**Background**

A hospital group runs its own catheter laboratories and repairs the equipment with its own technicians. It needs a floor-mounted angiography system: a motor-driven C-arm with X-ray tube and flat detector, a patient table with a floating top, and a ceiling boom with monitors. Generator, drive cabinet and chiller stand in another room. The group and its partners take 200 systems a year.

**Goals**

- With the beam vertical, image a patient from the head end to 1,000 mm along the tabletop.
- Tilt the beam 90° to either side, 45° cranially and 40° caudally. Turn the gantry 90° either way about the vertical.
- Rotational runs at 40°/s; cranial and caudal tilt at 15°/s.
- Vary the detector's distance by 300 mm.
- Carry a 204 kg patient. The bare tabletop goes down to 860 mm or lower, rises 250 mm, floats 120 mm to each side and swivels 65° either way.
- A sideways push of 200 N at the top's head end doesn't shift a locked table.
- Without mains power nothing falls or drifts, and staff can still move the patient clear.
- Moving parts stop on touching a patient and don't trap feet.
- Technicians exchange any gantry motor on site without dismantling arms or main bearings.

**Constraints**

- Isocentre no higher than 1,200 mm; the gantry turns within 1,850 mm of the plumb line through it.
- At most 1,300 kg without the patient.
- Existing anchors: gantry, twelve M16 on a 550 mm circle round the floor conduit, under the isocentre; table, four M20 at 490 x 350 mm, centred 2,250 mm away; boom, four M12 at 100 x 100 mm, 2.9 m above the floor.
- Drives, pump and monitors run on 230 V.
- Three 19 inch monitors with VESA 100 mounts; 25 x 10 mm accessory rails; a DIN 42801 bonding pin.
- Blood, saline and disinfectant run over everything daily.

---

## What the brief loads

1. **Three load cases size the structure.** The patient hangs far out from the table's pedestal. The C-arm's weight lies beside its pivot. The whole gantry overhangs its floor anchors.

## Keeping the isocentre still and the head end free

2. **Three axes meet at the isocentre.** An L-arm turns on the floor directly below it, an offset arm pivots on the L-arm's riser, and the C-arc slides through a collar on the offset arm. A fixed stand would be simpler, but can't turn 90° about the vertical.

3. **The arc runs beside the beam.** At full travel the tabletop reaches 1,140 mm past the isocentre. An arc in the beam's plane, with its 715 mm inner radius, would stop it far short. I set the arc's middle 512 mm to one side.

4. **The isocentre is at 1,070 mm.** The arc's outer corner sweeps √(800² + 585²) = 991 mm about the pivot, so it comes down to about 79 mm above the floor. The foot's cover is 71 mm high there. At 1,050 mm the two would collide.

## Holding the gantry from a 71 mm foot

5. **L-arm: one ductile iron sand casting.** Aluminium would bend about 2.4 times as far at the same section. The deck over the gears is only 18 mm thick, so a skirt round the gears gives it depth below.

6. **Floor bearing: a 330 x 472 x 30 mm crossed-roller ring with an open bore for cables.** I estimate the overturning moment at 5.5 kN m, which puts 4 x 5,500 / (12 x 0.55) = 3.3 kN on the worst anchor.

7. **L-arm drive.** The hub is too low for a motor, so the motor lies in the foot and drives through an idler. It gives 70 x 116/18 = 451 N m before losses. The axis is vertical, so this has only inertia and friction to overcome.

## Turning an unbalanced C

8. **Pivot drive.** I estimate the unbalance at 750 N m, to be weighed on the first unit. The gearmotor gives 165 x 120/20 = 990 N m. Each of its two brakes holds 3.2 x 75 x 6 = 1,440 N m, so either is enough.

9. **Arc: a bent 6061 box extrusion of about 33 kg.** Steel in the same section would add 63 kg and 63 x 9.81 x 0.51 = 315 N m, more than the pivot motor has left. Aluminium can't take the rollers' contact, so spring-steel tracks line the grooves for eight track rollers. The offset arm is cast in A356, also to save weight.

10. **Arc drive: toothed belt.** A steel rack would need grease above a sterile field. One belt lies on the arc's back; two short double-sided belts side by side mesh with it, and either holds the arc. The motor gives 58 / 0.0573 x 0.805 = 815 N m, against about 340 N m needed.

## Moving the detector

11. **Lift: a 16 x 5 mm ball screw between two profile rails.** The moving unit weighs about 33 kg, or 324 N; the drive is rated at 1,000 N. A toothed belt links motor and screw, so the screw has its own 1 N m brake: 1 x 2π / 0.005 = 1,257 N. A broken belt doesn't drop the detector.

## Carrying a patient two metres from the pedestal

12. **Table lift: a 200 mm square steel column with four roller rails.** Patient and top load it with 5.7 kN m. Over a block spacing of 104 mm that is 5,700 / 0.104 / 4 = 13.7 kN on each block, rated 57 kN. Two rails would double this and halve the reserve.

13. **Jack: a 32 x 5 mm ball screw with a backup nut.** Its 8 kN rating takes 6.4 N m without losses; the gearmotor gives 11 N m, and its brake holds 16 N m at the screw. The gearmotor also carries the screw, so without a prop the table would come down when it is taken out. An M20 threaded rod stands beside it, set in the turntable's thread with retaining compound so that it doesn't turn with its nut, and passes through the yoke; a nut run up under the yoke holds the table at any height. Even with its top free, the rod buckles only at π² x 206,000 x 4,030 / (2 x 426)² = 11.3 kN, against the jack's 8 kN. It stands 102 mm off the middle, which puts 8,000 x 0.102 / 0.104 / 4 = 2.0 kN more on each block.

14. **Floating top.** Crossed profile rails carry a carbon-fibre top. A spring-applied brake holds each direction with 1,200 N. A tapered bolt locks the swivel every 15°. A battery frees the top's brakes in a mains failure, and a pull knob draws the bolt.

## Monitors

15. **Boom.** Two gas springs give up to 2 x 2,150 x 0.07 = 301 N m against an estimated 280 N m; friction locks hold the rest. Stop pins limit both swivels and the lift, so the cables can't wind up.

## Touch, feet and fluids

16. **Patient.** Proximity units slow the gantry near a body. Contacts behind the covers of tube and detector stop it, and then allow only the way back. The detector's rim gives 13 mm before it meets the grid.

17. **Feet.** The gap over the foot is about 8 mm. Two switching mats under its cover keep the C-arm 120 mm away while anything stands there.

18. **Fluids.** What lies on the pedestal's lid is sealed, and the lid drains through six gaps in its lip.

## Bought parts and cables

19. **Bought:** bearings, guides, ball screws, gearmotors, brakes, encoders, tube, high-voltage tank, collimator, detector, tabletop and monitors. The technicians can order these as units.

20. **Routing.** Cables and water hoses rise through the floor bearing, run through foot, riser and hollow pivot, and loop to the arc in a 54 mm hose. A fixed ring, through which the hose slides, keeps the loop off the L-arm. In the table, a coil inside the column follows the lift and an energy chain follows the top.

## Making, at 200 a year

- Sand castings, machined: L-arm, offset arm, tube elbow, cable duct. Their hollow shapes would take many welds.
- Laser-cut plate, then milled and drilled: floor plate, table plates, collar cheek.
- Folded sheet: pedestal covers, detector tray.
- Vacuum-formed ABS, with draft and rounded edges: tube, detector, foot and control covers. This volume doesn't carry injection moulds.
- Turned steel: gears, which are then hobbed, idler stud, idler posts and rail posts.
- Sawn stock: column, side rails, boom tubes.

## Assembly

1. Level, grout and anchor the floor plate; fit the slewing ring.
2. Lower on the L-arm with its idler; fit motor, sockets, mats and cover.
3. Fit pivot bearing, wheel, offset arm and pivot motor.
4. Slide in the arc, close the collar's cheek, set the rollers, then fit the arc drive.
5. Add tube end, detector end and trim weights; pull the harness, balance and close.
6. Build the table from base to top; clamp on the controls.
7. Hang boom and monitors.

For service, the L-arm's motor leaves through a window under the ramp lid and the pivot's through the riser hatch, with the arm hanging at its lowest. The arc's drive comes out on its plate; the rollers go on carrying the arc, which must be strapped first so that it can't slide. The lift's motor is under the hood. The table's comes out once the prop's nut is tight under the yoke and the screw has been turned up out of its hub. With the tabletop below 810 mm that would run the screw out of its ball nut; there the screw's set screw is loosened and the prop's nut lifts table and screw together by 34 mm. Afterwards the prop's nut goes back down to the turntable, or the lift would drive the table onto it.

## Check against the brief

The arc's own brake, beside the motor's, the contact strips and the added proximity units asked for below aren't in the model that follows yet; it can't be released without all three.

| Target | Verdict |
|---|---|
| Image 1,000 mm from the head end | met: 1,140 mm of reach; at 1,000 mm, with the gantry in line, over 100 mm remain to the offset arm |
| Side tilt 90° | met: 117° and 105° |
| Cranial 45°, caudal 40° | met: 50° and 45° |
| Gantry turn 90° | met: 100° each way |
| 40°/s and 15°/s | reached by gearing at 3,000 and about 1,760 rpm of the motors; to be tested loaded |
| Detector travel 300 mm | met: 340 mm |
| 204 kg patient | column guides and jack have the reserves above; the whole table's proof load is to be tested |
| Tabletop 860 mm, rise 250 mm | met: 780 mm, 300 mm |
| Float 120 mm, swivel 65° | met: 140 mm, 75° |
| 200 N at the head end | 200 x 3.39 / 0.178 = 3.8 kN on a 12 mm bolt: 34 MPa in shear and, 12 mm below its guide, 3,800 x 12 / 170 = 270 MPa in bending, which hardened steel bears; that the taper doesn't lift the bolt out is to be tested |
| Power loss | pivot, lift, jack and top: brakes sized above; the arc's holds 1.9 x 50 x 14 = 1,330 N m against 340; to be tested, as is moving the patient clear with battery and knob |
| Stop on touching a patient | to be tested at the tube's covers and the detector's rim; missed elsewhere, as arc, offset arm, lift hood and table lift have no contacts; all four need contact strips that stop every axis, and arc and offset arm also proximity units, since from 40°/s they run on further than a strip gives; to be worked out are the strips' places, as the collar passes the arc at 3 to 7 mm and the table's frame passes the pedestal's lip at 17 mm, and how electrodes work on earthed metal |
| Feet | to be tested |
| Gantry motors exchanged on site | met: all leave by the ways above; the L-arm's and pivot's pinions, 80 and 66 mm across, pass bores of 84 and 70 mm |
| Isocentre 1,200 mm | met: 1,070 mm |
| Turning radius 1,850 mm | met: about 1,655 mm |
| Mass 1,300 kg | estimated at about 1,200 kg; to be weighed |
| Anchors | places and threads met: twelve M16 on 550 mm, four M20 at 490 x 350 mm, four M12 at 100 x 100 mm; the loads on the table's and boom's are to be worked out, and the buyer must be asked what all of them may bear |
| 230 V, VESA, rails, bonding pin | met: drives, pump and monitors on 230 V, 100 mm hole squares, 25 x 10 mm rails, 6 mm DIN 42801 pin |
| Fluids | to be tested |

**Weak spots that must go.** The arc belts' teeth bear an estimated 1,830 N against a drive peak of 1,740 N, and only if they share evenly; the first unit needs a proof test. The belt on the arc's back is single. If belt or teeth give way, the arc slides, so a spring-applied brake must grip the arc itself, though it adds to the pivot's unbalance. Where it can grip has to be worked out: the collar leaves 3 to 7 mm beside and behind the arc, and the cable duct passes on the inside.

**Weak spot I accept.** The L-arm's idler bearing comes out only with the arm lifted.

design.py (build123d, millimetres) builds the pieces and their assembly, and ends with product, the parts list, where each made piece names the folder of its shop programs. Its other words: bodies: what moves as one, the first standing still; joins: how the copies of a body hold; joints: a tree, each at 0 in the pose drawn; stops: copies that meet at the end of a range; loops: pins that close a linkage; couples: gears, screws, belts and cables; cables: drawn only; order: each copy with the way it comes from, and how far; show: about six seconds of the product at work; stands: false if it is held, hung or bolted down; mounted: what a wall, door or bench holds; slings: cloth or cord fast to two bodies; in_place: wound, tied or threaded where it sits; carries: the load of its use; yearly: how many are made in a year; spec: the ratings, loads, sizes and flows of such a product; drives: what moves each axis; tools: tool points with their payload; unit: two parts of one bought reducer or screw; tolerances: datums, sizes and fits that matter, by piece. Part 1 of 8:

FILE: design.py
"""Floor-mounted angiography system: three-axis offset C-arm, floating-top table and monitor boom."""

import functools
import math
from dataclasses import dataclass

from build123d import *


UP, DOWN, HEAD, FOOT, NEAR, FAR = (0, 0, 1), (0, 0, -1), (-1, 0, 0), (1, 0, 0), (0, -1, 0), (0, 1, 0)
CUT, KEEP = Mode.SUBTRACT, Mode.INTERSECT
PITCH = {3: 0.5, 4: 0.7, 5: 0.8, 6: 1, 8: 1.25, 10: 1.5, 12: 1.75, 16: 2, 20: 2.5}
CLEAR = {3: 3.4, 4: 4.5, 5: 5.5, 6: 6.6, 8: 9, 10: 11, 12: 13.5, 16: 18, 20: 22}
CAP_HEAD = {3: 5.5, 4: 7, 5: 8.5, 6: 10, 8: 13, 10: 16, 12: 18, 16: 24, 20: 30}
BEARING_FIT, BUSH_FIT, GLUE_PLAY = 0.015, 0.06, 0.02  # interference of a turning outer ring and of a plain bush; play of an h8 pin that is set with compound
CAP, BUTTON, SUNK, GRUB = "ISO4762", "ISO7380", "ISO10642", "ISO4026"
EARTH_LUG_D, EARTH_LUG_T = 11, 2  # a ring lug on its toothed washer
SCALE_T, READ_GAP = 2, 1.5  # magnetic scales, and the air under their read heads
DOWEL_SLOT = 2  # of two dowels that aren't reamed in place, the second sits in a slot that is so much longer than wide
EDGE_BREAK, BAR_EDGE = 0.3, 1  # where a hand meets them: the chamfer on cut edges, and the radius along bars and extrusions
DRAFT, SKIN, PAINT = 1.1, 3, 0.06  # sand castings; wall of the formed covers, and room for their paint


@dataclass
class Screws:
    """A set of like screws. Each place lies under a head, with z along the way the screw comes out."""

    kind: str
    d: int
    length: int
    places: list

    @property
    def name(self):
        return f"{self.kind} M{self.d}x{self.length}"


def facing(point, way, along=None):
    return Location(Plane(origin=point, z_dir=way, x_dir=along or ((0, 1, 0) if abs(way[0]) > 0.9 else Vector(0, 1, 0).cross(Vector(way)) if abs(way[1]) < 0.9 else (1, 0, 0))))


def spots(way, points):
    return [facing(p, way) for p in points]


def earth_screw(way, point, length=10):
    return Screws(BUTTON, 5, length, [facing(point, way) * Pos(0, 0, EARTH_LUG_T)])


def polar(r, angle):
    return r * math.cos(math.radians(angle)), r * math.sin(math.radians(angle))


def circle_of(count, pcd, first=0):
    return [polar(pcd / 2, first + 360 * k / count) for k in range(count)]


def corners(u, v, at=(0, 0)):
    return [(at[0] + i * u / 2, at[1] + j * v / 2) for i in (-1, 1) for j in (-1, 1)]


def on_arc(r, angle, y=None):
    """A point about the isocentre in the arc's plane; the angle counts from the collar toward the detector."""
    u, z = polar(r, angle)
    return (-u, z) if y is None else (-u, y, z)


def radial(r, angle, y, out=1):
    return facing(on_arc(r, angle, y), on_arc(out, angle, 0), along=FAR)


# ---- Axes and pose
ISOCENTRE = 1070
L_ANGLE, PIVOT_ANGLE = -32, 35
L_RANGE, PIVOT_RANGE, CRANIAL, CAUDAL = (-100, 100), (-117, 105), 50, 45
FOCUS, DETECTOR_FACE, SID_RANGE = -720, 350, (850, 1190)
TABLE_X, TOP_Z, TABLE_HEIGHTS, CROSS_TRAVEL, LONG_RANGE = 2250, 955, (780, 1080), 140, (-900, 400)
LIFT_RANGE = tuple(sid + FOCUS - DETECTOR_FACE for sid in SID_RANGE)
RISE_RANGE = tuple(h - TOP_Z for h in TABLE_HEIGHTS)
FLOOR = Location()
L_ARM = Rot(0, 0, L_ANGLE)
RISER_HEAD = L_ARM * Pos(0, 0, ISOCENTRE)
PIVOT = RISER_HEAD * Rot(PIVOT_ANGLE, 0, 0)
TABLE = Pos(TABLE_X, 0, 0)
SCREENS = Pos(1490, 1280, 0) * Rot(0, 0, 28)

# ---- Floor bearing and L-arm drive
FLOOR_D, FLOOR_T, ANCHOR_PCD, CONDUIT_D = 600, 15, 550, 190
SLEW_BORE, SLEW_RACE, SLEW_TOP, SLEW_SPIGOT, SLEW_SEAT_Z, SLEW_SEAT_D = 330, 398, 45, 38, 13, 476
L_MODULE, RING_TEETH, IDLER_TEETH, L_PINION_TEETH = 4, 116, 72, 18
IDLER_X = -L_MODULE * (RING_TEETH + IDLER_TEETH) / 2
L_PINION_X = IDLER_X - L_MODULE * (IDLER_TEETH + L_PINION_TEETH) / 2
GEAR_Z, GEAR_W, DRIVE_PLATE_Z, DRIVE_PLATE = 18, 25, (46, 56), (-625, -335, 90)
STOP_R, SCALE_R, BUFFER_D, BUFFER_H, PIN_D, STOP_PIN_L = 118, 146, 25, 20, 12, 36
MOTOR_FLANGE, L_PILOT, PIVOT_PILOT = 10, 84, 70  # the pinions pass through the pilots' bores, so each gearmotor comes out whole
END_WASHER_D, END_WASHER_T, PIVOT_WASHER_D = 32, 5, 40
# The building's anchors, which aren't drawn: 12 of M16 here, 4 of M20 under the table
ANCHORS = Screws(SUNK, 16, 140, spots(UP, [(x, y, FLOOR_T) for x, y in circle_of(12, ANCHOR_PCD, 15)]))
# Six screws set the floor plate level; it is grouted before the anchors are tightened
LEVEL_SCREWS = Screws(GRUB, 12, 12, spots(UP, [(x, y, 12) for x, y in circle_of(6, ANCHOR_PCD)]))
SLEW_OUTER = Screws(CAP, 8, 30, spots(UP, [(x, y, 32) for x, y in circle_of(12, 426, 15)]))
SLEW_INNER = Screws(CAP, 8, 30, spots(UP, [(x, y, 56) for x, y in circle_of(10, 362, 18)]))
DRIVE_PLATE_SCREWS = Screws(SUNK, 8, 25, spots(DOWN, [(x, y, DRIVE_PLATE_Z[0]) for x in (-605, -480, -355) for y in (-74, 74)]))
L_MOTOR_SCREWS = Screws(CAP, 8, 20, spots(UP, [(x, y, DRIVE_PLATE_Z[1] + MOTOR_FLANGE) for x, y in corners(76, 76, (L_PINION_X, 0))]))
L_MOTOR_AT = facing((L_PINION_X, 0, DRIVE_PLATE_Z[1]), UP, HEAD)
END_SCREW = Screws(SUNK, 8, 20, spots(DOWN, [(0, 0, 0)]))
IDLER_AT = Pos(IDLER_X, 0, GEAR_Z)
L_BUFFERS = spots(UP, [(*polar(STOP_R, a + math.copysign(11, a)), FLOOR_T) for a in L_RANGE])
L_STOP = facing((STOP_R, 0, SLEW_SPIGOT), DOWN)
# The read heads of L-arm and table hang on carriers, which come out upward through windows in deck and turntable
READ_HEAD_H, CARRIER_STEM, CARRIER_FLANGE, CARRIER_WINDOW = 17.5, (48, 18, 25), (96, 26, 5), (66, 22)
CARRIER_SCREWS = Screws(SUNK, 5, 16, spots(DOWN, [(x, 0, -CARRIER_STEM[2] - CARRIER_FLANGE[2]) for x in (-41, 41)]))
L_SENSOR = Rot(0, 0, 125) * facing((SCALE_R, 0, FLOOR_T + SCALE_T + READ_GAP + READ_HEAD_H), DOWN, NEAR)

# ---- L-arm
RISER_BACK, RISER_FRONT, RISER_W, GUSSET_Z, GUSSET_X = -1630, -1403, 300, 435, -1170
FOOT_Z, SOLE_Z, RAMP_X, RAMP_END, DECK_Z, DECK_R, IRON_WALL = 205, 12, -640, -150, (48, 66), 296, 14  # wall and the deck under the foot's cover
# The arc sweeps close over the deck, so the toe gets its depth below: a skirt runs from the foot round the gears and the slewing ring
SKIRT_Z, SKIRT_R, SKIRT_W = 19, 242, 40
HUB_R, PIVOT_FACE, HATCH_W, HATCH_Z = 320, -1400, 256, (520, 1198)  # the service hatch in the riser's back
HATCH_T, HATCH_SEAT = 5, RISER_BACK + 7
RISER_WALL_X = RISER_FRONT - 28
# Three sealed connectors, for motors, signals and the generator, and a coupling block for the water, which shares no shell with them
SOCKET, SOCKET_PLATE_D, SOCKET_PLATE_T, SOCKET_H = (110, 35), 236, 4, 55
SOCKETS, WATER_AT, WATER_BLOCK = [Pos(15, y, DECK_Z[1]) for y in (-38, 0, 38)], Pos(0, -72, DECK_Z[1]), (70, 24)
SOCKET_FIXING, WATER_FIXING = (Screws(SUNK, 4, 12, spots(UP, [(x, y, 0) for x, y in holes])) for holes in (corners(80, 20), circle_of(2, 50)))
SOCKET_SCREWS = Screws(SUNK, 4, 12, [s * p for s in SOCKETS for p in SOCKET_FIXING.places] + [WATER_AT * p for p in WATER_FIXING.places])
SOCKET_PLATE_SCREWS = Screws(SUNK, 5, 12, spots(UP, [(x, y, DECK_Z[1]) for x, y in circle_of(4, 218, 45)]))
RAMP_ANGLE, RAMP_LID, RAMP_LID_T, RAMP_WINDOW = 15.6, (-495, -36, 98), 3, (-622, -305, 80)  # the L-arm's motor is changed through the window under this lid
RAMP, RAMP_SLOPE = Pos(RAMP_END, 0, DECK_Z[1]) * Rot(0, RAMP_ANGLE, 0), math.tan(math.radians(RAMP_ANGLE))
# The foot's cover lies on two switching mats: while anything stands on it, elbow and arc are kept 120 away from it
MAT_T, MAT_R, RAMP_MAT = 2, 280, (-490, -45)
COVER_Z = DECK_Z[1] + MAT_T
RAMP_SCREWS = Screws(BUTTON, 5, 16, [RAMP * Pos(x, y, RAMP_LID_T + MAT_T + SKIN + PAINT) for x in (-455, -70) for y in (-89, 89)])
FOOT_GAP, CHANNEL_HALF, CHANNEL_Z, HOLLOW_END = 7, 48, 54, -310  # the gap under the foot's cover is too narrow for a finger
TIE_POSTS, TIE_POST_H = spots(HEAD, [(RISER_WALL_X, y, 880) for y in (-118, 118)]), 140  # the harness hangs from these on cable ties
L_EARTH = earth_screw(HEAD, (RISER_WALL_X, 85, 790))
FOOT_COVER_SCREWS = Screws(BUTTON, 4, 12, spots(UP, [(x, 0, COVER_Z + SKIN) for x in (205, 275)]))
HATCH_SCREWS = Screws(BUTTON, 4, 12, spots(HEAD, [(HATCH_SEAT - HATCH_T, y, z) for y in (-137, 137) for z in (540, 800, 1060)]))
RISER_CLAMPS, TOE_CLAMPS = spots(FOOT, [(RISER_FRONT, y, z) for y in (-110, 110) for z in (730, 860)]), spots(UP, [(x, y, DECK_Z[1]) for x, y in corners(240, 470)])
CAP_BACK = -1646
CAP_MOUNTS = spots(HEAD, [(HATCH_SEAT - HATCH_T, y, ISOCENTRE + z) for y, z in circle_of(3, 170, 90)])
BOARD, BOARD_HOLES, STANDOFF_H = (130, 76, 1.6), corners(120, 66), 10  # the five boards share one outline and one grid of plugs
BUS_IN, BUS_OUT, PLUGS, PLUG_H = (-40, 22), (-3, 22), [(x, -24) for x in range(-45, 46, 18)], 12
GANTRY_PLUGS, CONTROL_PLUGS, TOP_PLUGS = PLUGS[:4] + PLUGS[5:], [PLUGS[k] for k in (0, 2, 3, 5)], [(27, 22), (44, 22)]
RISER_BOARD = facing((HATCH_SEAT + STANDOFF_H, 0, 700), FOOT)

# ---- Pivot, about the riser's head
RING_BORE, RING_RACE, RING_D, RING_H, RING_STEP, RING_GRIP = 220, 257, 295, 23, 2, 14
PLATE_T, GUARD_R, BOX_W, BOX_Z, BOX_FACE = 12, 220, 246, -387, -1328
RING_X = PIVOT_FACE + PLATE_T - RING_STEP
WHEEL_X, WHEEL_W = RING_X + RING_H + RING_STEP, 28
HUB_X = WHEEL_X + WHEEL_W
PIVOT_MODULE, WHEEL_TEETH, PINION_TEETH, PINION_GAP, PINION_L, PINION_HUB_D = 3, 120, 20, 2, 53, 50  # the pinion runs clear of the arm's back
PINION_Z, PIVOT_STOP_R = -PIVOT_MODULE * (WHEEL_TEETH + PINION_TEETH) / 2, 163
RING_OUTER_HOLES, RING_INNER_HOLES = circle_of(12, 277, 15), circle_of(12, 238, 15)
PIVOT_OUTER = Screws(CAP, 8, 40, spots(FOOT, [(RING_X + RING_GRIP, y, z) for y, z in RING_OUTER_HOLES]))
PIVOT_INNER = Screws(CAP, 8, 60, spots(HEAD, [(WHEEL_X - RING_GRIP, y, z) for y, z in RING_INNER_HOLES]))
TONGUE_SCREWS = Screws(CAP, 8, 25, spots(FOOT, [(PIVOT_FACE + PLATE_T, y, -350) for y in (-50, 50)]))
PLATE_DOWELS, PLATE_DOWEL = spots(FOOT, [(PIVOT_FACE, 0, z) for z in (138.5, -310)]), (6, 20, 11)  # size, length, and depth in the casting
PIVOT_MOTOR_SCREWS = Screws(CAP, 8, 20, spots(HEAD, [(PIVOT_FACE - MOTOR_FLANGE, y, z) for y, z in corners(98, 98, (0, PINION_Z))]))
PIVOT_MOTOR_AT = facing((PIVOT_FACE, 0, PINION_Z), HEAD, DOWN)
PIVOT_BUFFERS = spots(FOOT, [(PIVOT_FACE + PLATE_T, *polar(PIVOT_STOP_R, 90 + a + math.copysign(8, a))) for a in PIVOT_RANGE])
PIVOT_STOP = facing((WHEEL_X, 0, PIVOT_STOP_R), HEAD)
PIVOT_SENSOR = facing((PIVOT_FACE + PLATE_T, *polar(PIVOT_STOP_R, 232)), FOOT, (0, *polar(1, 322)))
SENSOR_PORT, PLATE_CLAMPS = (-68, -158), circle_of(2, 380)  # the last two hold the plate on the mill
GUARD_SCREWS = Screws(BUTTON, 4, 10, [facing((PIVOT_FACE + PLATE_T / 2, *polar(GUARD_R + 1.5, a)), (0, *polar(1, a)), FOOT) for a in (-45, 90, 225)])
BOX_POSTS = spots(FOOT, [(PIVOT_FACE + PLATE_T, y, -320) for y in (-85, 85)])
BOX_POST_H = BOX_FACE - SKIN - PIVOT_FACE - PLATE_T

# ---- C-arc
ARC_IN, ARC_OUT, ARC_NEAR, ARC_FAR, ARC_LIP, ARC_ENDS, ARC_WALL = 715, 800, 440, 585, (727, 622), (-68, 90), 8
ARC_R, ARC_Y = (ARC_IN + ARC_OUT) / 2, (ARC_NEAR + ARC_FAR) / 2
GROOVE, GROOVE_DEPTH, TRACK_T, TRACK_W, SIDE_TRACK_W, TRACK_ENDS = (739, 786), 24, 3, 20, 40, (-65, 80)  # roller grooves with hard tracks
ROLLER_R, ROLLER_D, ROLLER_GAP = sum(GROOVE) / 2, 40, 5
END_HOLES = corners(56, 72, (ARC_R, ARC_Y))
END_DOWELS, END_DOWEL = [(727, y) for y in (453, 572)], (8, 24)  # they locate the tube's elbow and the detector's head on the arc's milled ends
# Two pins lock each outer and inner track beyond the rollers' reach, and the buffers clamp the side tracks
TRACK_Y, TRACK_PIN_D, TRACK_PIN_ANGLES = (ARC_FAR - ARC_NEAR) / 2 - GROOVE_DEPTH + TRACK_T + TRACK_W / 2, 4, (TRACK_ENDS[0] + 1, TRACK_ENDS[1] - 1)
TRACK_PIN_HOLE = TRACK_PIN_D + 0.1
OUTER_PINS, INNER_PINS = ([radial(r, a, ARC_Y + s * TRACK_Y, out) for s in (-1, 1) for a in TRACK_PIN_ANGLES] for r, out in ((GROOVE[1] - TRACK_T, 1), (GROOVE[0] + TRACK_T, -1)))
BELT_W, BELT_T, BELT_Y, BELT_ENDS = 32, 4.5, 517, (-66, 81)  # the belt on the arc's back
BELT_CLAMPS = [radial(ARC_OUT, a, BELT_Y) for a in (BELT_ENDS[0] + 2, BELT_ENDS[1] - 2)]
BELT_CLAMP_SCREWS = Screws(SUNK, 6, 16, [p * Pos(y, 0, 10) for p in BELT_CLAMPS for y in (-25, 25)])
ROLLER_ANGLES = {-11.5: 1, -8: -1, 18: -1, 21.5: 1}  # an eccentric sleeve sets each roller against the outer or inner track
# At the end of the range a buffer is still 25 from the collar, and meets the groove's guard only in an overrun
COLLAR_ENDS, BUFFER_ROOM = (-15, 25), 2.9
BUFFER_ANGLES = COLLAR_ENDS[0] - CAUDAL - BUFFER_ROOM, COLLAR_ENDS[1] + CRANIAL + BUFFER_ROOM
ARC_BUFFERS = [facing(on_arc(ROLLER_R, a, y), way) for y, way in ((ARC_NEAR + GROOVE_DEPTH - TRACK_T, NEAR), (ARC_FAR - GROOVE_DEPTH + TRACK_T, FAR)) for a in BUFFER_ANGLES]
# The duct's outer leg is short and turned along the arc, so that it passes 10 over the foot with the pivot at its end
DUCT, DUCT_D, DUCT_R, DUCT_Y, DUCT_BEND, DUCT_LEG, DUCT_TURN = Rot(0, 11.5, 0), 90, 667, (490, 680), 75, 110, 75
DUCT_BASE = Pos(-DUCT_R, 0) * Rot(0, -DUCT_TURN, 0) * Pos(DUCT_R, 0)  # the duct is drawn with both legs in its parting plane
DUCT_AT, DUCT_MOUTH = DUCT * DUCT_BASE.inverse(), facing((-DUCT_R - DUCT_LEG, DUCT_Y[1], 0), HEAD)
ARC_PORT_D, ARC_PORT = 52, DUCT * radial(ARC_IN - 0.55, 0, ARC_Y, -1)
DUCT_SCREWS = Screws(BUTTON, 5, 12, [DUCT * facing((8 - ARC_IN, y, z), FOOT) for y, z in corners(112, 124, (ARC_Y, 0))])

# ---- Offset arm and collar
BARREL = [(HUB_X, 218), (-1270, 212), (-1140, 172)]
ARM_FRONT, ARM_BACK, ARM_WALL = [(-1195, -170), (-1062, 390)], [(-1322, 170), (-1215, 600)], 11
COLLAR_IN, COLLAR_BORE, COLLAR_NEAR, COLLAR_FACE = GROOVE[0] - 1, ARC_OUT + 7, 390, ARC_NEAR - 3
CHEEK_Y, CHEEK_T = ARC_FAR + ROLLER_GAP, 20  # the collar's far side is a bolted cheek
# Each roller's x points away from the isocentre, and a pin in its flange keeps it so: the side wheel then rolls along the arc
ROLLER_FLANGE, ROLLER_PIN = 36, (4, 5, 13)  # the pin's size, its length, and how far out it stands
NEAR_ROLLERS, FAR_ROLLERS = ([facing(on_arc(ROLLER_R + 0.48 * side, a, y), way, on_arc(1, a, 0)) for a, side in ROLLER_ANGLES.items()] for y, way in ((ARC_NEAR - ROLLER_GAP, FAR), (CHEEK_Y, NEAR)))
CHEEK_SCREWS = Screws(CAP, 10, 30, spots(FAR, [(x, CHEEK_Y + 9, z) for x, z in (on_arc(845, -12.5), on_arc(845, 12), on_arc(845, 22), (-935, 185), (-950, -132), (-1060, -132), (-1180, -130), (-1180, 135))]))
CHEEK_DOWELS = spots(FAR, [(x, CHEEK_Y, z) for x, z in (on_arc(847, 17), (-1120, -135))])
ROLLER_GRIP, NUT_M16 = CHEEK_T, (16, 24, 8)
# Plugged pockets for the near rollers' lock nuts
NUT_POCKET, NUT_POCKETS = (80, 35), [facing(on_arc(ROLLER_R, a, COLLAR_NEAR), NEAR, on_arc(1, a + 90, 0)) for a in (sum(sorted(ROLLER_ANGLES)[k:k + 2]) / 2 for k in (0, 2))]
ARC_SWITCH_GAP, LIFT_SWITCH_GAP, ARC_BUFFER_H, ARC_BUFFER_STUD = 1, 2, 22, (8, 12)
# Guards close the grooves at both ends of the collar to 3.5 at most, so that nothing reaches a roller
GUARD_BLOCK, GUARD_GRIP, GUARD_INSET = (38, 20, 22.5), 14, 0.8
NEAR_GUARDS, FAR_GUARDS = ([facing(on_arc(ROLLER_R, a - math.copysign(GUARD_INSET, a), y), way, on_arc(1, a, 0)) for a in COLLAR_ENDS] for y, way in ((COLLAR_FACE, FAR), (CHEEK_Y, NEAR)))
# Each limit switch reads one edge of the side track, beside the side wheels' path, and opens over a notch half a degree past the range
# It senses steel only, so the aluminium under the notch doesn't hold it
SWITCH_PLACES, NOTCH_DEPTH = [(ROLLER_R - 13, -4), (ROLLER_R + 13, 14)], 14
TRACK_NOTCHES = [(r, a + travel, a + travel + math.copysign(3, travel)) for (r, a), travel in zip(SWITCH_PLACES, (-CAUDAL - 0.5, CRANIAL + 0.5))]
ARC_SWITCHES = spots(NEAR, [on_arc(r, a, CHEEK_Y) for r, a in SWITCH_PLACES])
ARC_SWITCH = (60, ARC_FAR - GROOVE_DEPTH + TRACK_T + ARC_SWITCH_GAP - CHEEK_Y, CHEEK_T)
# The arc's drive in the collar, and the harness's ways out of it
# The belts are T10 (DIN 7721), whose teeth nest in each other to their full 2.5: a tip is 3.5 wide, and a gap's floor 4.7
# The pulley and the arc's belt each have 12 teeth in mesh, which bear 1830 N; the arc asks 425 N, the drive's peak is 1740 N and its brake 1660 N
PULLEY_X, PULLEY_TEETH, BELT_PITCH, IDLER_D, IDLER_ANGLE = -914, 36, 10, 60, 4.3
PULLEY_D = PULLEY_TEETH * BELT_PITCH / math.pi
DRIVE_BELT_W, DRIVE_BELTS = 16, [Pos(0, s * 8.3) for s in (-1, 1)]  # two belts side by side, either of which holds the arc
ARC_PLATE_Y, ARC_PLATE_T, ADJUST = CHEEK_Y + CHEEK_T, 15, 3  # slots: the plate's set the mesh with the arc's belt, the motor's the drive belt's tension
ARC_PLATE_SCREWS = Screws(CAP, 10, 35, spots(FAR, [(x, ARC_PLATE_Y + ARC_PLATE_T, s * z) for x, z in ((-945, 80), (-815, 111)) for s in (-1, 1)]))
BELT_IDLERS = spots(NEAR, [on_arc(ARC_OUT + 2 * BELT_T + IDLER_D / 2, a, ARC_PLATE_Y) for a in (-IDLER_ANGLE, IDLER_ANGLE)])
# A post stands on a spigot, and its screw's 70 kN keep the seat shut up to 540 N m; the belts put 310 N m on it at most
IDLER_POST_H, IDLER_POST_D, POST_SPIGOT = ARC_PLATE_Y - BELT_Y - 19, 50, (25, 8)
IDLER_POST_SCREWS = Screws(CAP, 16, 40, [p * Pos(0, 0, -ARC_PLATE_T) * Rot(180, 0, 0) for p in BELT_IDLERS])
# A shoe between the idlers holds the drive belts in mesh; its post carries the head that reads the arc's own scale
SHOE_R, SHOE_HALF, SHOE_Y, SHOE_POST, ARC_SCALE_Y, ARC_SCALE_ENDS = ARC_OUT + 2 * BELT_T + 0.2, 33, (BELT_Y - 15, BELT_Y + 15), (30, 45), 565, (-50, 55)
ARC_SENSOR = facing((-ARC_OUT - SCALE_T - READ_GAP - READ_HEAD_H, ARC_SCALE_Y, 0), FOOT, UP)
SHOE_POST_X = ARC_SENSOR.position.X - SHOE_POST[0] / 2
SHOE_POST_SCREWS = Screws(CAP, 8, 35, spots(FAR, [(SHOE_POST_X, ARC_PLATE_Y + ARC_PLATE_T, z) for z in (-12, 12)]))
SHOE_SCREWS = Screws(CAP, 6, 35, spots(NEAR, [(SHOE_POST_X, SHOE_Y[0] + 7, z) for z in (-12, 12)]))
ARC_MOTOR_AT = facing((PULLEY_X, ARC_PLATE_Y, 0), NEAR, HEAD)
ARC_MOTOR_SCREWS = Screws(CAP, 6, 30, spots(FAR, [(x, ARC_PLATE_Y + ARC_PLATE_T, z) for x, z in corners(60, 60, (PULLEY_X, 0))]))
HOSE_PORT, HOSE_D, HOSE_PORT_D, CHEEK_PORT, SMALL_PORT_D = facing((-1110, ARC_PLATE_Y, 82), FAR), 54, 64, facing((-1030, ARC_PLATE_Y, 80), FAR), 14
CHEEK_EARTH = earth_screw(NEAR, (-985, CHEEK_Y, 90))
# The hose slides in a ring on the cheek's upper edge, which keeps its loop within the sweep that clears the L-arm
ARM_TOP, GUIDE_H, GUIDE_TILT = [(HUB_X + 15, 205), (-1040, 150)], 220, 5
GUIDE_RING = Pos(0, 0, GUIDE_H) * Rot(0, GUIDE_TILT, 0) * Pos(0, 0, HOSE_D / 2 + 8)
ARM_TOP_WAY = Vector(ARM_TOP[1][0] - ARM_TOP[0][0], 0, ARM_TOP[1][1] - ARM_TOP[0][1]).normalized()
HOSE_GUIDE = facing(tuple(Vector(ARM_TOP[0][0], CHEEK_Y + CHEEK_T / 2, ARM_TOP[0][1]) + ARM_TOP_WAY * 165), tuple(ARM_TOP_WAY.cross(Vector(FAR))), FAR)

# ---- Tube end
ELBOW_END, ELBOW_W, ELBOW_TOP, ELBOW_SLOPE, ELBOW_WALL, ELBOW_FLANGE = 235, 180, -660, 8, 12, 22
ARC_LOW_END = Rot(0, ARC_ENDS[0], 0)
ELBOW_SCREWS = Screws(CAP, 10, 45, [ARC_LOW_END * facing((-r, y, -ELBOW_FLANGE), DOWN) for r, y in END_HOLES])
ELBOW_DOWELS = [ARC_LOW_END * facing((-r, y, 0), DOWN) for r, y in END_DOWELS]
ELBOW_SOLE = Pos(*on_arc(ARC_OUT + 3, ARC_ENDS[0], 0)) * Rot(0, ELBOW_SLOPE, 0)
ELBOW_FAR, ELBOW_LID = 592, [(26, 464, 8), (170, 464, 70), (243, 395, 70), (243, 300, 15), (350, 300, 15), (316, 428, 100), (182, 560, 150), (26, 562, 8)]  # lid in the sole
ELBOW_LID_SCREWS = Screws(BUTTON, 4, 10, [ELBOW_SOLE * facing((u, y, -1.5), DOWN) for u, y in ((17, ARC_Y), (295, 292), (256, 500))])
# Cradle, tube, tank, heat exchanger and collimator under the covers
PORT_Z, CRADLE_T, CRADLE_W, CRADLE_NEAR, CRADLE_LOW, TUBE_AXIS, TUBE_SOLE = -660, 12, 260, -100, -770, -738, -812
CRADLE_PORT, CRADLE_PORT_SIZE = (0, -724), (86, 58)
HV_SOCKETS, HV_DEPTH = spots(FAR, [(x, 100, TUBE_AXIS) for x in (-160, 160)]), 120  # anode and cathode; the tank's plugs carry the filaments' current too
STATOR_GLAND, COOLER_SOCKET = facing((-250, 0, TUBE_AXIS), HEAD), facing((76, 174, -525), FOOT)
# The tank has a socket in each end, where a hand reaches it with the bowl off: the inverter's, and that for filaments and measuring
TANK_HALF, TANK_THREAD, TANK_PLUG = 215, (30, 14), (38, 60, 40)  # the angled plug's size, its length and its outlet's
TANK_SOCKETS = [facing((s * TANK_HALF, 142, -700), (s, 0, 0), FAR) for s in (1, -1)]
CRADLE_PORT_AT = facing((CRADLE_PORT[0], ELBOW_END, CRADLE_PORT[1]), FAR, FOOT)
CRADLE_SCREWS = Screws(CAP, 12, 35, spots(NEAR, [(x, ELBOW_END - CRADLE_T, z) for x, z in corners(110, 56, CRADLE_PORT)]))
TUBE_SCREWS = Screws(SUNK, 8, 25, spots(UP, [(x, y, PORT_Z + CRADLE_T) for x, y in circle_of(6, 110)]))
TANK_SCREWS = Screws(CAP, 8, 25, spots(UP, [(x, y, PORT_Z + CRADLE_T) for x, y in corners(220, 50, (0, 150))]))
COOLER_SCREWS = Screws(CAP, 6, 20, spots(UP, [(x, 150, PORT_Z + CRADLE_T + 10) for x in (-86, 86)]))
COLLIMATOR_SCREWS = Screws(CAP, 6, 20, spots(UP, [(x, y, PORT_Z + CRADLE_T + 10) for x, y in corners(224, 140)]))
CRADLE_EARTH = earth_screw(UP, (-112, 103, PORT_Z + CRADLE_T))
MOUNT_H, NECK_Z, SEAM_Z, BAND_H = 15, -410, -702, 14
MOUNT_TERMINAL = (18, 0, 6.5)
BELL_MOUNTS = spots(UP, [(x, y, NECK_Z - SKIN - MOUNT_H) for x, y in corners(150, 90, (0, 30))])
BOWL_MOUNTS = spots(DOWN, [(-232, 0, TUBE_SOLE), (232, 0, TUBE_SOLE), (0, 118, TUBE_SOLE)])
# Rows of the covers: height, x from and to, y from and to, corner radius
TUBE_BELL = [(SEAM_Z, -385, 385, -178, 272, 195), (-660, -367, 367, -175.5, 269.5, 192), (-618, -325, 325, -173, 267, 186), (-576, -262, 262, -168, 263, 174), (-534, -220, 220, -157, 258, 158), (-492, -197, 197, -138, 251, 142), (-451, -184, 184, -116, 242, 127), (NECK_Z, -174, 174, -93, 231, 114)]
COLLIMATOR_CAP = [(NECK_Z + BAND_H, -168, 168, -86, 224, 108), (-372, -163, 163, -82, 218, 104), (-348, -153, 153, -75, 207, 98), (-324, -138, 138, -64, 190, 88)]
CAP_PLUG_D, CAP_PLUGS = 10.5, spots(UP, [(p.position.X, p.position.Y, COLLIMATOR_CAP[-1][0] + PAINT) for p in BELL_MOUNTS])  # over the bell's screws
TUBE_NOTCH = (ELBOW_W + 12, ELBOW_TOP + 16, -800)
TUBE_PANEL, PANEL_DEPTH, PANEL_BALL = (-20, 185, -628), 1, 6  # the panels on the bell's ends (y from and to, lowest z) are outlined by a routed line
CAP_LINES = [[(y, NECK_Z + BAND_H + 1), (y + lean, COLLIMATOR_CAP[-2][0])] for y, lean in ((TUBE_PANEL[0] - 6, 14), (TUBE_PANEL[1] + 6, -24))]  # the panels' sides run on over the cap (y and z of both ends)
CAP_SCOOP, BELL_SCOOP = (facing((0, -72, -351), (0, -0.82, 0.57)), 90, 5), (facing((0, -116, -451), (0, -0.88, 0.47)), 100, 6)  # hollows above and below the band on the near side: place, across, deep
BAND_PORT, BOWL_PORT = (-152, 70), facing((TUBE_BELL[0][2], 95, SEAM_Z - 45), FOOT)
# The covers of tube and detector are painted conductive inside, as the electrodes of two proximity units
TUBE_PROXIMITY = facing((95, 10, -600), FOOT, NEAR)

# ---- Detector end
# End block and trim weights under the arc's cap
HEAD_T, HEAD_Z, CARRIAGE_Y, CARRIAGE_T, CARRIAGE_Z, CARRIAGE_W = 70, (636, 830), 423, 15, 730, 220
HEAD_SCREWS = Screws(CAP, 10, 45, spots(FOOT, [(ELBOW_FLANGE, y, r) for r, y in END_HOLES]))
HEAD_DOWELS = spots(FOOT, [(0, y, r) for r, y in END_DOWELS])
WEIGHT_T, WEIGHTS = 15, 3
WEIGHT_SCREWS = Screws(CAP, 8, 50, spots(FOOT, [(HEAD_T + WEIGHTS * WEIGHT_T - 9, y, 690) for y in (515, 595)]))
ARC_CAP_X, ARC_CAP_Z, SHEET_T = (-105, HEAD_T + WEIGHTS * WEIGHT_T + 1.5), (HEAD_Z[0] - 5, HEAD_Z[1] + 5), 1.5
ARC_CAP_SCREWS = Screws(BUTTON, 5, 12, spots(FOOT, [(ARC_CAP_X[1], 472, z) for z in (660, 785)]))
CARRIAGE_SCREWS = Screws(SUNK, 10, 35, spots(NEAR, [(x, CARRIAGE_Y - CARRIAGE_T, z) for x in (26, 52) for z in (707, 812)]))
HEAD_PORT = facing((44, CARRIAGE_Y, 766), FAR)
# Guides, screw and motor of the lift under the hood
RAIL_20, RAIL_25 = (20, 17.5, 30, 44, 77, (32, 36), 5), (23, 22, 36, 48, 84, (35, 35), 6)  # rail width and height, height in all, block width and length, its holes, screw
ROLLER_RAIL_25 = (23, 24, 40, 48, 98, (35, 35), 6)
LIFT_FACE = CARRIAGE_Y - CARRIAGE_T - RAIL_20[2]
LIFT_T, LIFT_W, LIFT_Z, LIFT_SCREW_Y = 15, 250, (440, 1065), LIFT_FACE - 15 - 25
LIFT_RAILS, LIFT_RAIL_L = [facing((x, LIFT_FACE, 775), FAR, UP) for x in (-86, 86)], 520
LIFT_BLOCKS = [facing((x, LIFT_FACE, z), FAR, UP) for x, z in corners(172, 90, (0, CARRIAGE_Z))]
NUT_Z, NUT_H, SUPPORT_Z = 748, 36, (575, 1010)
NUT_BLOCK_SCREWS = Screws(SUNK, 8, 30, spots(FAR, [(x, CARRIAGE_Y, NUT_Z) for x in (-14, 14)]))
NUT_SCREWS = Screws(CAP, 5, 20, spots(DOWN, [(x, LIFT_SCREW_Y + y, NUT_Z - NUT_H / 2 - 10) for x, y in corners(27, 27)]))
SUPPORT_SCREWS = Screws(CAP, 6, 45, spots(NEAR, [(x, LIFT_FACE - LIFT_T - 32, z) for x in (-23, 23) for z in SUPPORT_Z]))
# The screw has a brake of its own, so the detector doesn't hang on the belt
SCREW_BRAKE_AT, SCREW_BRAKE, BRAKE_SHAFT = Pos(0, LIFT_SCREW_Y, SUPPORT_Z[1] + 12.5), (46, 24), 8
SCREW_BRAKE_SCREWS = Screws(CAP, 3, 30, [Pos(x, 0, SCREW_BRAKE[1] - 3.5) for x in (-16, 16)])
LIFT_MOTOR, LIFT_PULLEY_Z, LIFT_PULLEY_TEETH = (82, LIFT_FACE - LIFT_T - 48, 560), 528, (14, 40)
LIFT_BRACKET_SCREWS = Screws(CAP, 6, 20, spots(NEAR, [(LIFT_MOTOR[0] + x, LIFT_FACE - LIFT_T - 6, 615) for x in (-24, 24)]))
LIFT_MOTOR_SCREWS = Screws(CAP, 5, 16, spots(DOWN, [(x, y, LIFT_MOTOR[2] - 6) for x, y in corners(50, 50, LIFT_MOTOR[:2])]))
LIFT_SWITCHES = spots(FAR, [(-54, LIFT_FACE, z) for z in (HEAD_Z[0] - LIFT_RANGE[1] - 2, HEAD_Z[1] - LIFT_RANGE[0] + 2)])  # they see the carriage plate's edges 2 past the range
LIFT_SWITCH = (50, LIFT_SWITCH_GAP - RAIL_20[2], LIFT_T)
LIFT_EARTH = earth_screw(NEAR, (110, LIFT_FACE - LIFT_T, 800))
LIFT_BOARD = facing((-77, LIFT_FACE - LIFT_T - STANDOFF_H, 835), NEAR, UP)
LIFT_PROXIMITY = facing((-106, LIFT_FACE - LIFT_T, 700), NEAR, DOWN)
TRAY_Z, TRAY_T, TRAY_NEAR, TRAY_PORT = 432, 5, -120, Pos(-50, 280)
SOLE_UNDER = TRAY_Z - SHEET_T  # a sheet under the tray closes the hood from below
SOLE_SCREWS = Screws(BUTTON, 4, 6, spots(DOWN, [(x, 368, SOLE_UNDER) for x in (-100, 100)]))
TRAY_SCREWS = Screws(CAP, 6, 20, [facing((s * (LIFT_W / 2 + TRAY_T), LIFT_FACE - LIFT_T / 2, z), (s, 0, 0)) for s in (-1, 1) for z in (465, 515, 565)])
DETECTOR_SCREWS = Screws(CAP, 6, 16, spots(UP, [(x, y, TRAY_Z + TRAY_T) for x, y in corners(180, 180)]))
DETECTOR_Y, RIM, RIM_Z = 25, 364, (330, 358)  # the rim gives 13 before it meets the grid
GASKET_GAP, GASKET_FREE = 2, 3  # foam strips under the sole and in the controls' seams
RIM_STEP = (3, 15)  # the step round the rim: how far in, and how far down
DETECTOR_SKIRT = [(RIM_Z[1] + 2, -177, 177, -152, 202, 55), (382, -170, 170, -145, 195, 50), (405, -167, 167, -142, 192, 48), (SOLE_UNDER - GASKET_GAP, -165, 165, -140, 190, 46)]
HOOD_BACK, HOOD_SOLE, HOOD_TOP, HOOD_FRONT, HEAD_FRONT, HOOD_HALF, HOOD_TAPER, HOOD_EDGE = 430, 442, 1085, 222, -175, 179, 0.04, 66
HOOD_RIM_W, HOOD_RIM_H = 12, 22  # the hood's lower band is a bent strip
HOOD_DISH = (facing((0, -50, 581), (0, -0.15, 0.99)), 110, 5)  # the round hollow in the head's top: place, across, deep
BADGE_SEAT = (facing((0, HOOD_FRONT - 4, 865), NEAR, FOOT), 90, 4)  # the round seat in the column's front
HOOD_SLOT, PLEATS, PLEAT_DEPTH = (HEAD_Z[0] - LIFT_RANGE[1] - 30, 1071), 34, 11  # two pleated covers close the slot in which the arc's head runs
HOOD_PULL = Rot(-48, 0, 0)  # the hood is drawn as it lies on its forming tool
BACK_POSTS = spots(FAR, [(x, LIFT_FACE, z) for x in (-117, 117) for z in (480, 990)])
BACK_POST_H = HOOD_BACK - SKIN - LIFT_FACE
HOOD_BLOCKS = [facing((s * (HOOD_HALF - SKIN - HOOD_TAPER * (z - HOOD_SOLE)), HOOD_BACK - SKIN - 10, z), (-s, 0, -HOOD_TAPER), FAR) for s in (-1, 1) for z in (480, 600, 930)]
HOOD_SCREWS = Screws(BUTTON, 5, 16, [facing((p * Pos(10 + SKIN, 0, 11)).position, FAR) for p in HOOD_BLOCKS])
KEYS = [facing((s * (HOOD_HALF - HOOD_TAPER * (468 - HOOD_SOLE)), 65, 468), (s, 0, HOOD_TAPER), FAR) for s in (-1, 1)] + [facing((0, HEAD_FRONT, 466), NEAR)]
CABLE_BOX_POSTS, CABLE_BOX_POST_H = spots(DOWN, [(x, 280, SOLE_UNDER) for x in (-100, 100)]), 55
CABLE_BOX_Z = SOLE_UNDER - CABLE_BOX_POST_H - SHEET_T

# ---- Table, about the pedestal's axis
BASE, BASE_T, PLINTH, PLINTH_H = (571.5, 429), 25, (650, 440), 43
SWIVEL_Z, BASE_PORT_D = BASE_T - RING_STEP, 80  # both rings of the swivel's bearing lie in milled seats
TURNTABLE_Z, TURNTABLE_T, CREASE_X, CREASE_ANGLE, TIER_SEAM = SWIVEL_Z + RING_H, 25, 120, 6, 0.5
# Tiers of the pedestal: head end, foot end, half width, bottom, top
BLUE_TIER, GREY_TIER, TOP_TIER = (-345, 335, 235, TURNTABLE_Z, 555), (-368, 358, 246, 342, 750), (-395, 280, 243, 754, 795)
TURNTABLE_TOP = TURNTABLE_Z + TURNTABLE_T
TABLE_ANCHORS, ANCHOR_WAY_D = Screws(SUNK, 20, 180, spots(UP, [(x, y, BASE_T) for x, y in corners(490, 350)])), 48
SWIVEL_OUTER = Screws(SUNK, 8, 40, spots(DOWN, [(x, y, 0) for x, y in RING_OUTER_HOLES]))
SWIVEL_INNER = Screws(CAP, 8, 30, spots(DOWN, [(x, y, TURNTABLE_Z + RING_STEP - RING_GRIP) for x, y in RING_INNER_HOLES]))
SWIVEL_SCALE_R = 80
SWIVEL_SENSOR = facing((0, SWIVEL_SCALE_R, TURNTABLE_Z), DOWN, HEAD)
# The swivel's lock: a tapered bolt seats without play in a bush of the index sector every 15 degrees, and the sector's ends stop a pin
SWIVEL, LOCK_R, LOCK_ANGLE, LOCK_STEP, LOCK_STROKE, SECTOR_W, SECTOR_T, BIG_PIN_D, BIG_PIN_L, CROSS_PIN_L = 75, 178, -36, 15, 14, 32, 15, 20, 40, 45
SECTOR_HALF = 180 - SWIVEL - math.degrees(math.asin(BIG_PIN_D / 2 / LOCK_R))
LOCK_TAPER, INDEX_BUSH_D = math.tan(math.radians(5)), 18
INDEX_BUSHES = [Pos(*polar(LOCK_R, LOCK_ANGLE + a), BASE_T) for a in range(-SWIVEL, SWIVEL + 1, LOCK_STEP)]
# On the far side: a knob that draws the bolt by a Bowden cable when there is no power, the footswitch with its socket, and a stud for the accessories' equipotential leads
RELEASE_KNOB, FOOT_SOCKET, BONDING_STUD = spots(FAR, [(x, BLUE_TIER[2], 115) for x in (80, -60, 10)])
FOOTSWITCH = Pos(-200, 440, 0)
# The site's cable rises through base and turntable, takes up the swivel's twist in the floor's pit, and plugs in behind the near cover
TABLE_SOCKET = Pos(60, -190, TURNTABLE_TOP)
TABLE_SOCKET_SCREWS = Screws(CAP, 5, 16, [TABLE_SOCKET * Pos(x, 0, 6) for x in (-43, 43)])
LOCK_AT, SWIVEL_STOP = Pos(*polar(LOCK_R, LOCK_ANGLE), TURNTABLE_TOP), facing((*polar(LOCK_R, LOCK_ANGLE + 180), TURNTABLE_TOP), DOWN)
SECTOR_SCREWS = Screws(SUNK, 10, 35, spots(UP, [(*polar(LOCK_R, LOCK_ANGLE + a), BASE_T + SECTOR_T) for a in (-90, -22.5, 22.5, 90)]))
PLINTH_POSTS = spots(UP, [(x, y, BASE_T) for x, y in corners(340, 370)])
COLUMN_X, COLUMN, COLUMN_WALL, COLUMN_R, COLUMN_Z, COLUMN_FOOT_T, JACK_X, TABLE_PORT = -165, 200, 16, 32, 597, 15, 68, Pos(-17, 0, TURNTABLE_TOP)
RAIL_SUNK, RISE_PITCH = 3, 30  # the column's rails and their blocks sit in grooves, which take the side load off the screws
RAIL_SEAT = COLUMN / 2 - RAIL_SUNK
COLUMN_SCREWS = Screws(CAP, 12, 35, spots(UP, [(COLUMN_X + x, y, TURNTABLE_TOP + COLUMN_FOOT_T) for x, y in corners(160, 240) + [(-125, -70), (-125, 70)]]))
JACK_AT = Pos(JACK_X, 0, TURNTABLE_TOP)
# Before the gearmotor comes out, a nut is run up this threaded rod until it carries the yoke; the rod passes through the yoke at every height
PROP_AT, PROP_D, PROP_Z = Pos(JACK_X, -102, TURNTABLE_TOP), 20, (-22, 474)
JACK_SCREWS = Screws(CAP, 8, 25, spots(UP, [(x, y, TURNTABLE_TOP + MOTOR_FLANGE) for x, y in corners(98, 98, (JACK_X, 0))]))
# The patient's overhang, 5.7 kN m at most, puts 14 kN on each of eight roller blocks of 57 kN
RISE_X = (COLUMN_X - 40, COLUMN_X + 40)
RISE_RAILS, RISE_RAIL_L = [facing((x, s * RAIL_SEAT, 344), (0, s, 0), UP) for s in (-1, 1) for x in RISE_X], 504
RISE_BLOCKS = [facing((x, s * RAIL_SEAT, z), (0, s, 0), UP) for s in (-1, 1) for x in RISE_X for z in (317, 421)]
SIDE_Y, SIDE_T, HEAD_PLATE_Z, HEAD_PLATE_T, YOKE_Z = RAIL_SEAT + ROLLER_RAIL_25[2] - RAIL_SUNK, 20, 775, 20, (372, 412)
YOKE_W, SHIM_T = 90, 1  # the shim is chosen at assembly, in steps of 0.05, so that the yoke doesn't strain the guides
YOKE_SCREWS = Screws(CAP, 10, 40, [facing((JACK_X + x, s * (SIDE_Y + SIDE_T), sum(YOKE_Z) / 2), (0, s, 0)) for s in (-1, 1) for x in (-28, 28)])
JACK_NUT_SCREWS = Screws(CAP, 8, 25, spots(DOWN, [(JACK_X + x, y, YOKE_Z[0] - 12) for x, y in corners(48, 48)]))
HEAD_PLATE_TOP = HEAD_PLATE_Z + HEAD_PLATE_T
HEAD_PLATE_SCREWS = Screws(CAP, 10, 30, spots(UP, [(x, s * (SIDE_Y + SIDE_T / 2), HEAD_PLATE_TOP - 11) for s in (-1, 1) for x in (-255, -130, 20, 135)]))
DECK_T, DECK_POST_H = 8, HEAD_PLATE_Z - GREY_TIER[4]
DECK_WINDOW, KERB = (-295, 180, -165, 165), (6, 12)
# The head plate is the pedestal's lid, and panning uncovers it: what lies on it is sealed to IP67, and it drains through gaps in the soft lip round its edge.
# The rails on it stay 26 under the frame and the controls' clamps
LIP_W, LIP_TOP, DRAIN = 6, 826, (40, 6)
DRAINS = [facing((x, y, HEAD_PLATE_TOP), UP) for x in TOP_TIER[:2] for y in (-190, 0, 190)]
DECK_POSTS = spots(DOWN, [(x, y, HEAD_PLATE_Z) for x in (-335, 230) for y in (-150, 150)])
BLUE_SCREWS, GREY_SCREWS, TIER_SCREWS = (Screws(BUTTON, 4, 10, [facing((x, y, z), way) for x, way in zip(tier[:2], (HEAD, FOOT)) for y in (-170, -30, 30, 170)]) for tier, z in ((BLUE_TIER, TURNTABLE_Z + 10), (GREY_TIER, GREY_TIER[4] - DECK_T / 2), (TOP_TIER, HEAD_PLATE_Z + 10)))
# Each tier is two halves that come off sideways; a joiner behind each seam holds their free edges
BLUE_JOINERS, GREY_JOINERS = ([facing((x, 0, z), way) for x, way in zip(tier[:2], (HEAD, FOOT))] for tier, z in ((BLUE_TIER, BLUE_TIER[4] - 20), (GREY_TIER, GREY_TIER[3] + 20)))
JOINER_T = 5
TURNTABLE_EARTH, HEAD_EARTH = earth_screw(UP, (-10, -150, TURNTABLE_TOP)), earth_screw(UP, (-110, 70, HEAD_PLATE_TOP))
TABLE_BOARD = Pos(200, 106, TURNTABLE_TOP + STANDOFF_H)
CROSS_X, CROSS_RAIL_L, SADDLE_T = (-300, 180), 456, 15
SADDLE_X = sum(CROSS_X) / 2
CROSS_RAILS = [facing((x, 0, HEAD_PLATE_TOP), UP, FAR) for x in CROSS_X]
CROSS_BLOCKS = [facing((x, y, HEAD_PLATE_TOP), UP, FAR) for x in CROSS_X for y in (-45, 45)]
CROSS_BRAKE, BRAKE_RAIL_L, BRAKE_L = facing((100, 0, HEAD_PLATE_TOP), UP, FAR), 400, 120
CROSS_BUFFERS = spots(UP, [(SADDLE_X, s * (CROSS_TRAVEL + (BUFFER_D + BIG_PIN_D) / 2), HEAD_PLATE_TOP) for s in (-1, 1)])
SADDLE_Z = HEAD_PLATE_TOP + RAIL_25[2]
SADDLE_TOP = SADDLE_Z + SADDLE_T
CROSS_STOP = facing((SADDLE_X, 0, SADDLE_TOP), DOWN)
FRAME_Z, FRAME_T, FRAME_X, FRAME_HALF, FRAME_LOW, LONG_Y, LONG_RAIL_L = SADDLE_TOP + RAIL_25[2], 20, (-950, 1150), 235, 843, 150, 1870
LONG_RAILS = [facing((SADDLE_X - sum(LONG_RANGE) / 2, y, FRAME_Z), DOWN, FOOT) for y in (-LONG_Y, LONG_Y)]
LONG_BLOCKS = [facing((x, y, FRAME_Z), DOWN, FOOT) for x in CROSS_X for y in (-LONG_Y, LONG_Y)]
LONG_BRAKE, STOP_Y = facing((SADDLE_X, LONG_Y, FRAME_Z), DOWN, FOOT), 195
LONG_STOPS = spots(UP, [(SADDLE_X, y, SADDLE_Z + 1) for y in (-STOP_Y, STOP_Y)])
LONG_BUFFERS = spots(DOWN, [(SADDLE_X - travel + s * (BIG_PIN_D + BUFFER_D) / 2, y, FRAME_Z) for travel, s in zip(LONG_RANGE[::-1], (-1, 1)) for y in (-STOP_Y, STOP_Y)])
# Two read heads on the saddle tell the controller where the top has been floated to
CROSS_SENSOR, LONG_SENSOR, SADDLE_SENSOR_H, SCALE_OVER = facing((0, 0, SADDLE_Z), DOWN, FAR), Pos(-220, 121, SADDLE_TOP), RAIL_25[2] - SCALE_T - READ_GAP, 60

CROSS_SCALE, LONG_SCALE = facing((0, 0, HEAD_PLATE_TOP), UP, FAR), facing((LONG_SENSOR.position.X - sum(LONG_RANGE) / 2, LONG_SENSOR.position.Y, FRAME_Z), DOWN, FOOT)
# An energy chain lies in a trough on the saddle and takes the controls' cable to a post under the top
TROUGH, TROUGH_T, TROUGH_H, SADDLE_PORT, SADDLE_PORT_D = (-500, 220, -100, 66), 2, 20, Pos(COLUMN_X, 84, SADDLE_TOP), 22
TROUGH_SCREWS = Screws(SUNK, 3, 10, spots(UP, [(x, y, SADDLE_TOP + TROUGH_T) for x, y in corners(300, 80, (-100, -16))]))
CHAIN_POST, CHAIN_POST_H = facing((-240, -80, FRAME_Z + FRAME_T), DOWN), 40
END_BAR_X = (FRAME_X[0] + 10, FRAME_X[1] - 10)
END_BAR_SCREWS = Screws(SUNK, 8, 25, [facing((x, s * FRAME_HALF, 863), (0, s, 0)) for x in END_BAR_X for s in (-1, 1)])
TOP_X, TOP_STEPS, TOP_HALVES, MATTRESS_T = (-2490, FRAME_X[1]), (-2140, -1150), (115, 215, FRAME_HALF), 32
TOP_SCREWS = Screws(CAP, 8, 40, spots(DOWN, [(x, y, FRAME_Z) for x in (-880, -540, 600, 1080) for y in (-200, 200)]))
SIDE_RAIL, SIDE_RAIL_X, SIDE_RAIL_Y, SIDE_RAIL_Z = (10, 25), (-1230, 1130), 265, 872  # the European 25 x 10 accessory rail
RAIL_POSTS = [facing((x, s * FRAME_HALF, SIDE_RAIL_Z), (0, s, 0)) for s in (-1, 1) for x in (-130, 480, 1090)]
# Past the frame's head end an outrigger behind each rail carries it on two short posts
OUTRIGGER_X, OUTRIGGER_T = (-1215, -690), 15
TIP_POSTS, ROOT_POSTS = ([facing((x, s * (FRAME_HALF + OUTRIGGER_T), SIDE_RAIL_Z), (0, s, 0)) for s in (-1, 1)] for x in (-1190, -870))
SHORT_POST_H = SIDE_RAIL_Y - FRAME_HALF - OUTRIGGER_T
OUTRIGGER_SCREWS = Screws(SUNK, 8, 25, [facing((-720, s * (FRAME_HALF + OUTRIGGER_T), SIDE_RAIL_Z), (0, s, 0)) for s in (-1, 1)])
RAIL_TIP_SCREWS = Screws(SUNK, 8, 40, [p * Pos(0, 0, SHORT_POST_H + SIDE_RAIL[0]) for p in TIP_POSTS])
SIDE_RAIL_SCREWS = Screws(SUNK, 8, 50, [p * Pos(0, 0, SIDE_RAIL_Y + SIDE_RAIL[0] - FRAME_HALF) for p in RAIL_POSTS] + [p * Pos(0, 0, SHORT_POST_H + SIDE_RAIL[0]) for p in ROOT_POSTS])
# The earth runs on past both slides: to the saddle, each beam, and each outrigger, to which bare stainless posts and screws bond its rail
SADDLE_EARTH = earth_screw(UP, (-245, 100, SADDLE_TOP))
BEAM_EARTH = Screws(BUTTON, 5, 10, [earth_screw(DOWN, (-900, s * 135, FRAME_Z)).places[0] for s in (-1, 1)])
RAIL_EARTH = Screws(BUTTON, 5, 10, [earth_screw((0, -s, 0), (-985, s * FRAME_HALF, SIDE_RAIL_Z)).places[0] for s in (-1, 1)])

# ---- Tableside controls, each about the middle of its sole
CONTROL_Y, CONTROL_Z, CONTROL_SEAM, CONTROL_H, CONTROL_DEPTH = -378, 853, 54, 94, 176
STICK_BOX, STICK_BOX_L, PANEL, PANEL_L = TABLE * Pos(-810, CONTROL_Y, CONTROL_Z), 340, TABLE * Pos(-370, CONTROL_Y, CONTROL_Z), 480
CLAMP_T, CLAMP_INSET, BOSS_D, BOSS_Y, TRAY_DRAFT = 15, 62, 16, 33, 20
*STICKS, PAN_GRIP = spots(UP, [(x, y, CONTROL_H + PAINT) for x, y in ((-55, -22), (30, -22), (92, 12), (-108, 8))])
*KNOBS, STOP_BUTTON = spots(UP, [(x, y, CONTROL_H + PAINT) for x, y in ((-122, 18), (0, 18), (122, 18), (200, 4))])
KEYPAD, KEYPAD_PITCH = Pos(0, -46, CONTROL_H), 62
KEYPAD_PORT = KEYPAD * Pos(-KEYPAD_PITCH / 2, 0)  # the keypad covers the hole for its flat lead
WIRE_D, WIRE_THREAD, NUT_M5, HOOP_R, HOOP_H, GUARD_HALF = 5, 18, (5, 8, 4.7), 52, 122, 132
HOOPS, FRONT_GUARD = [Pos(x, 48, CONTROL_H) for x in (-78, 78)], Pos(0, -48, CONTROL_H)
GUARD_FEET = [h * Pos(x, 0) for h in HOOPS for x in (-HOOP_R, HOOP_R)] + [FRONT_GUARD * Pos(x, 0) for x in (-GUARD_HALF, GUARD_HALF)]
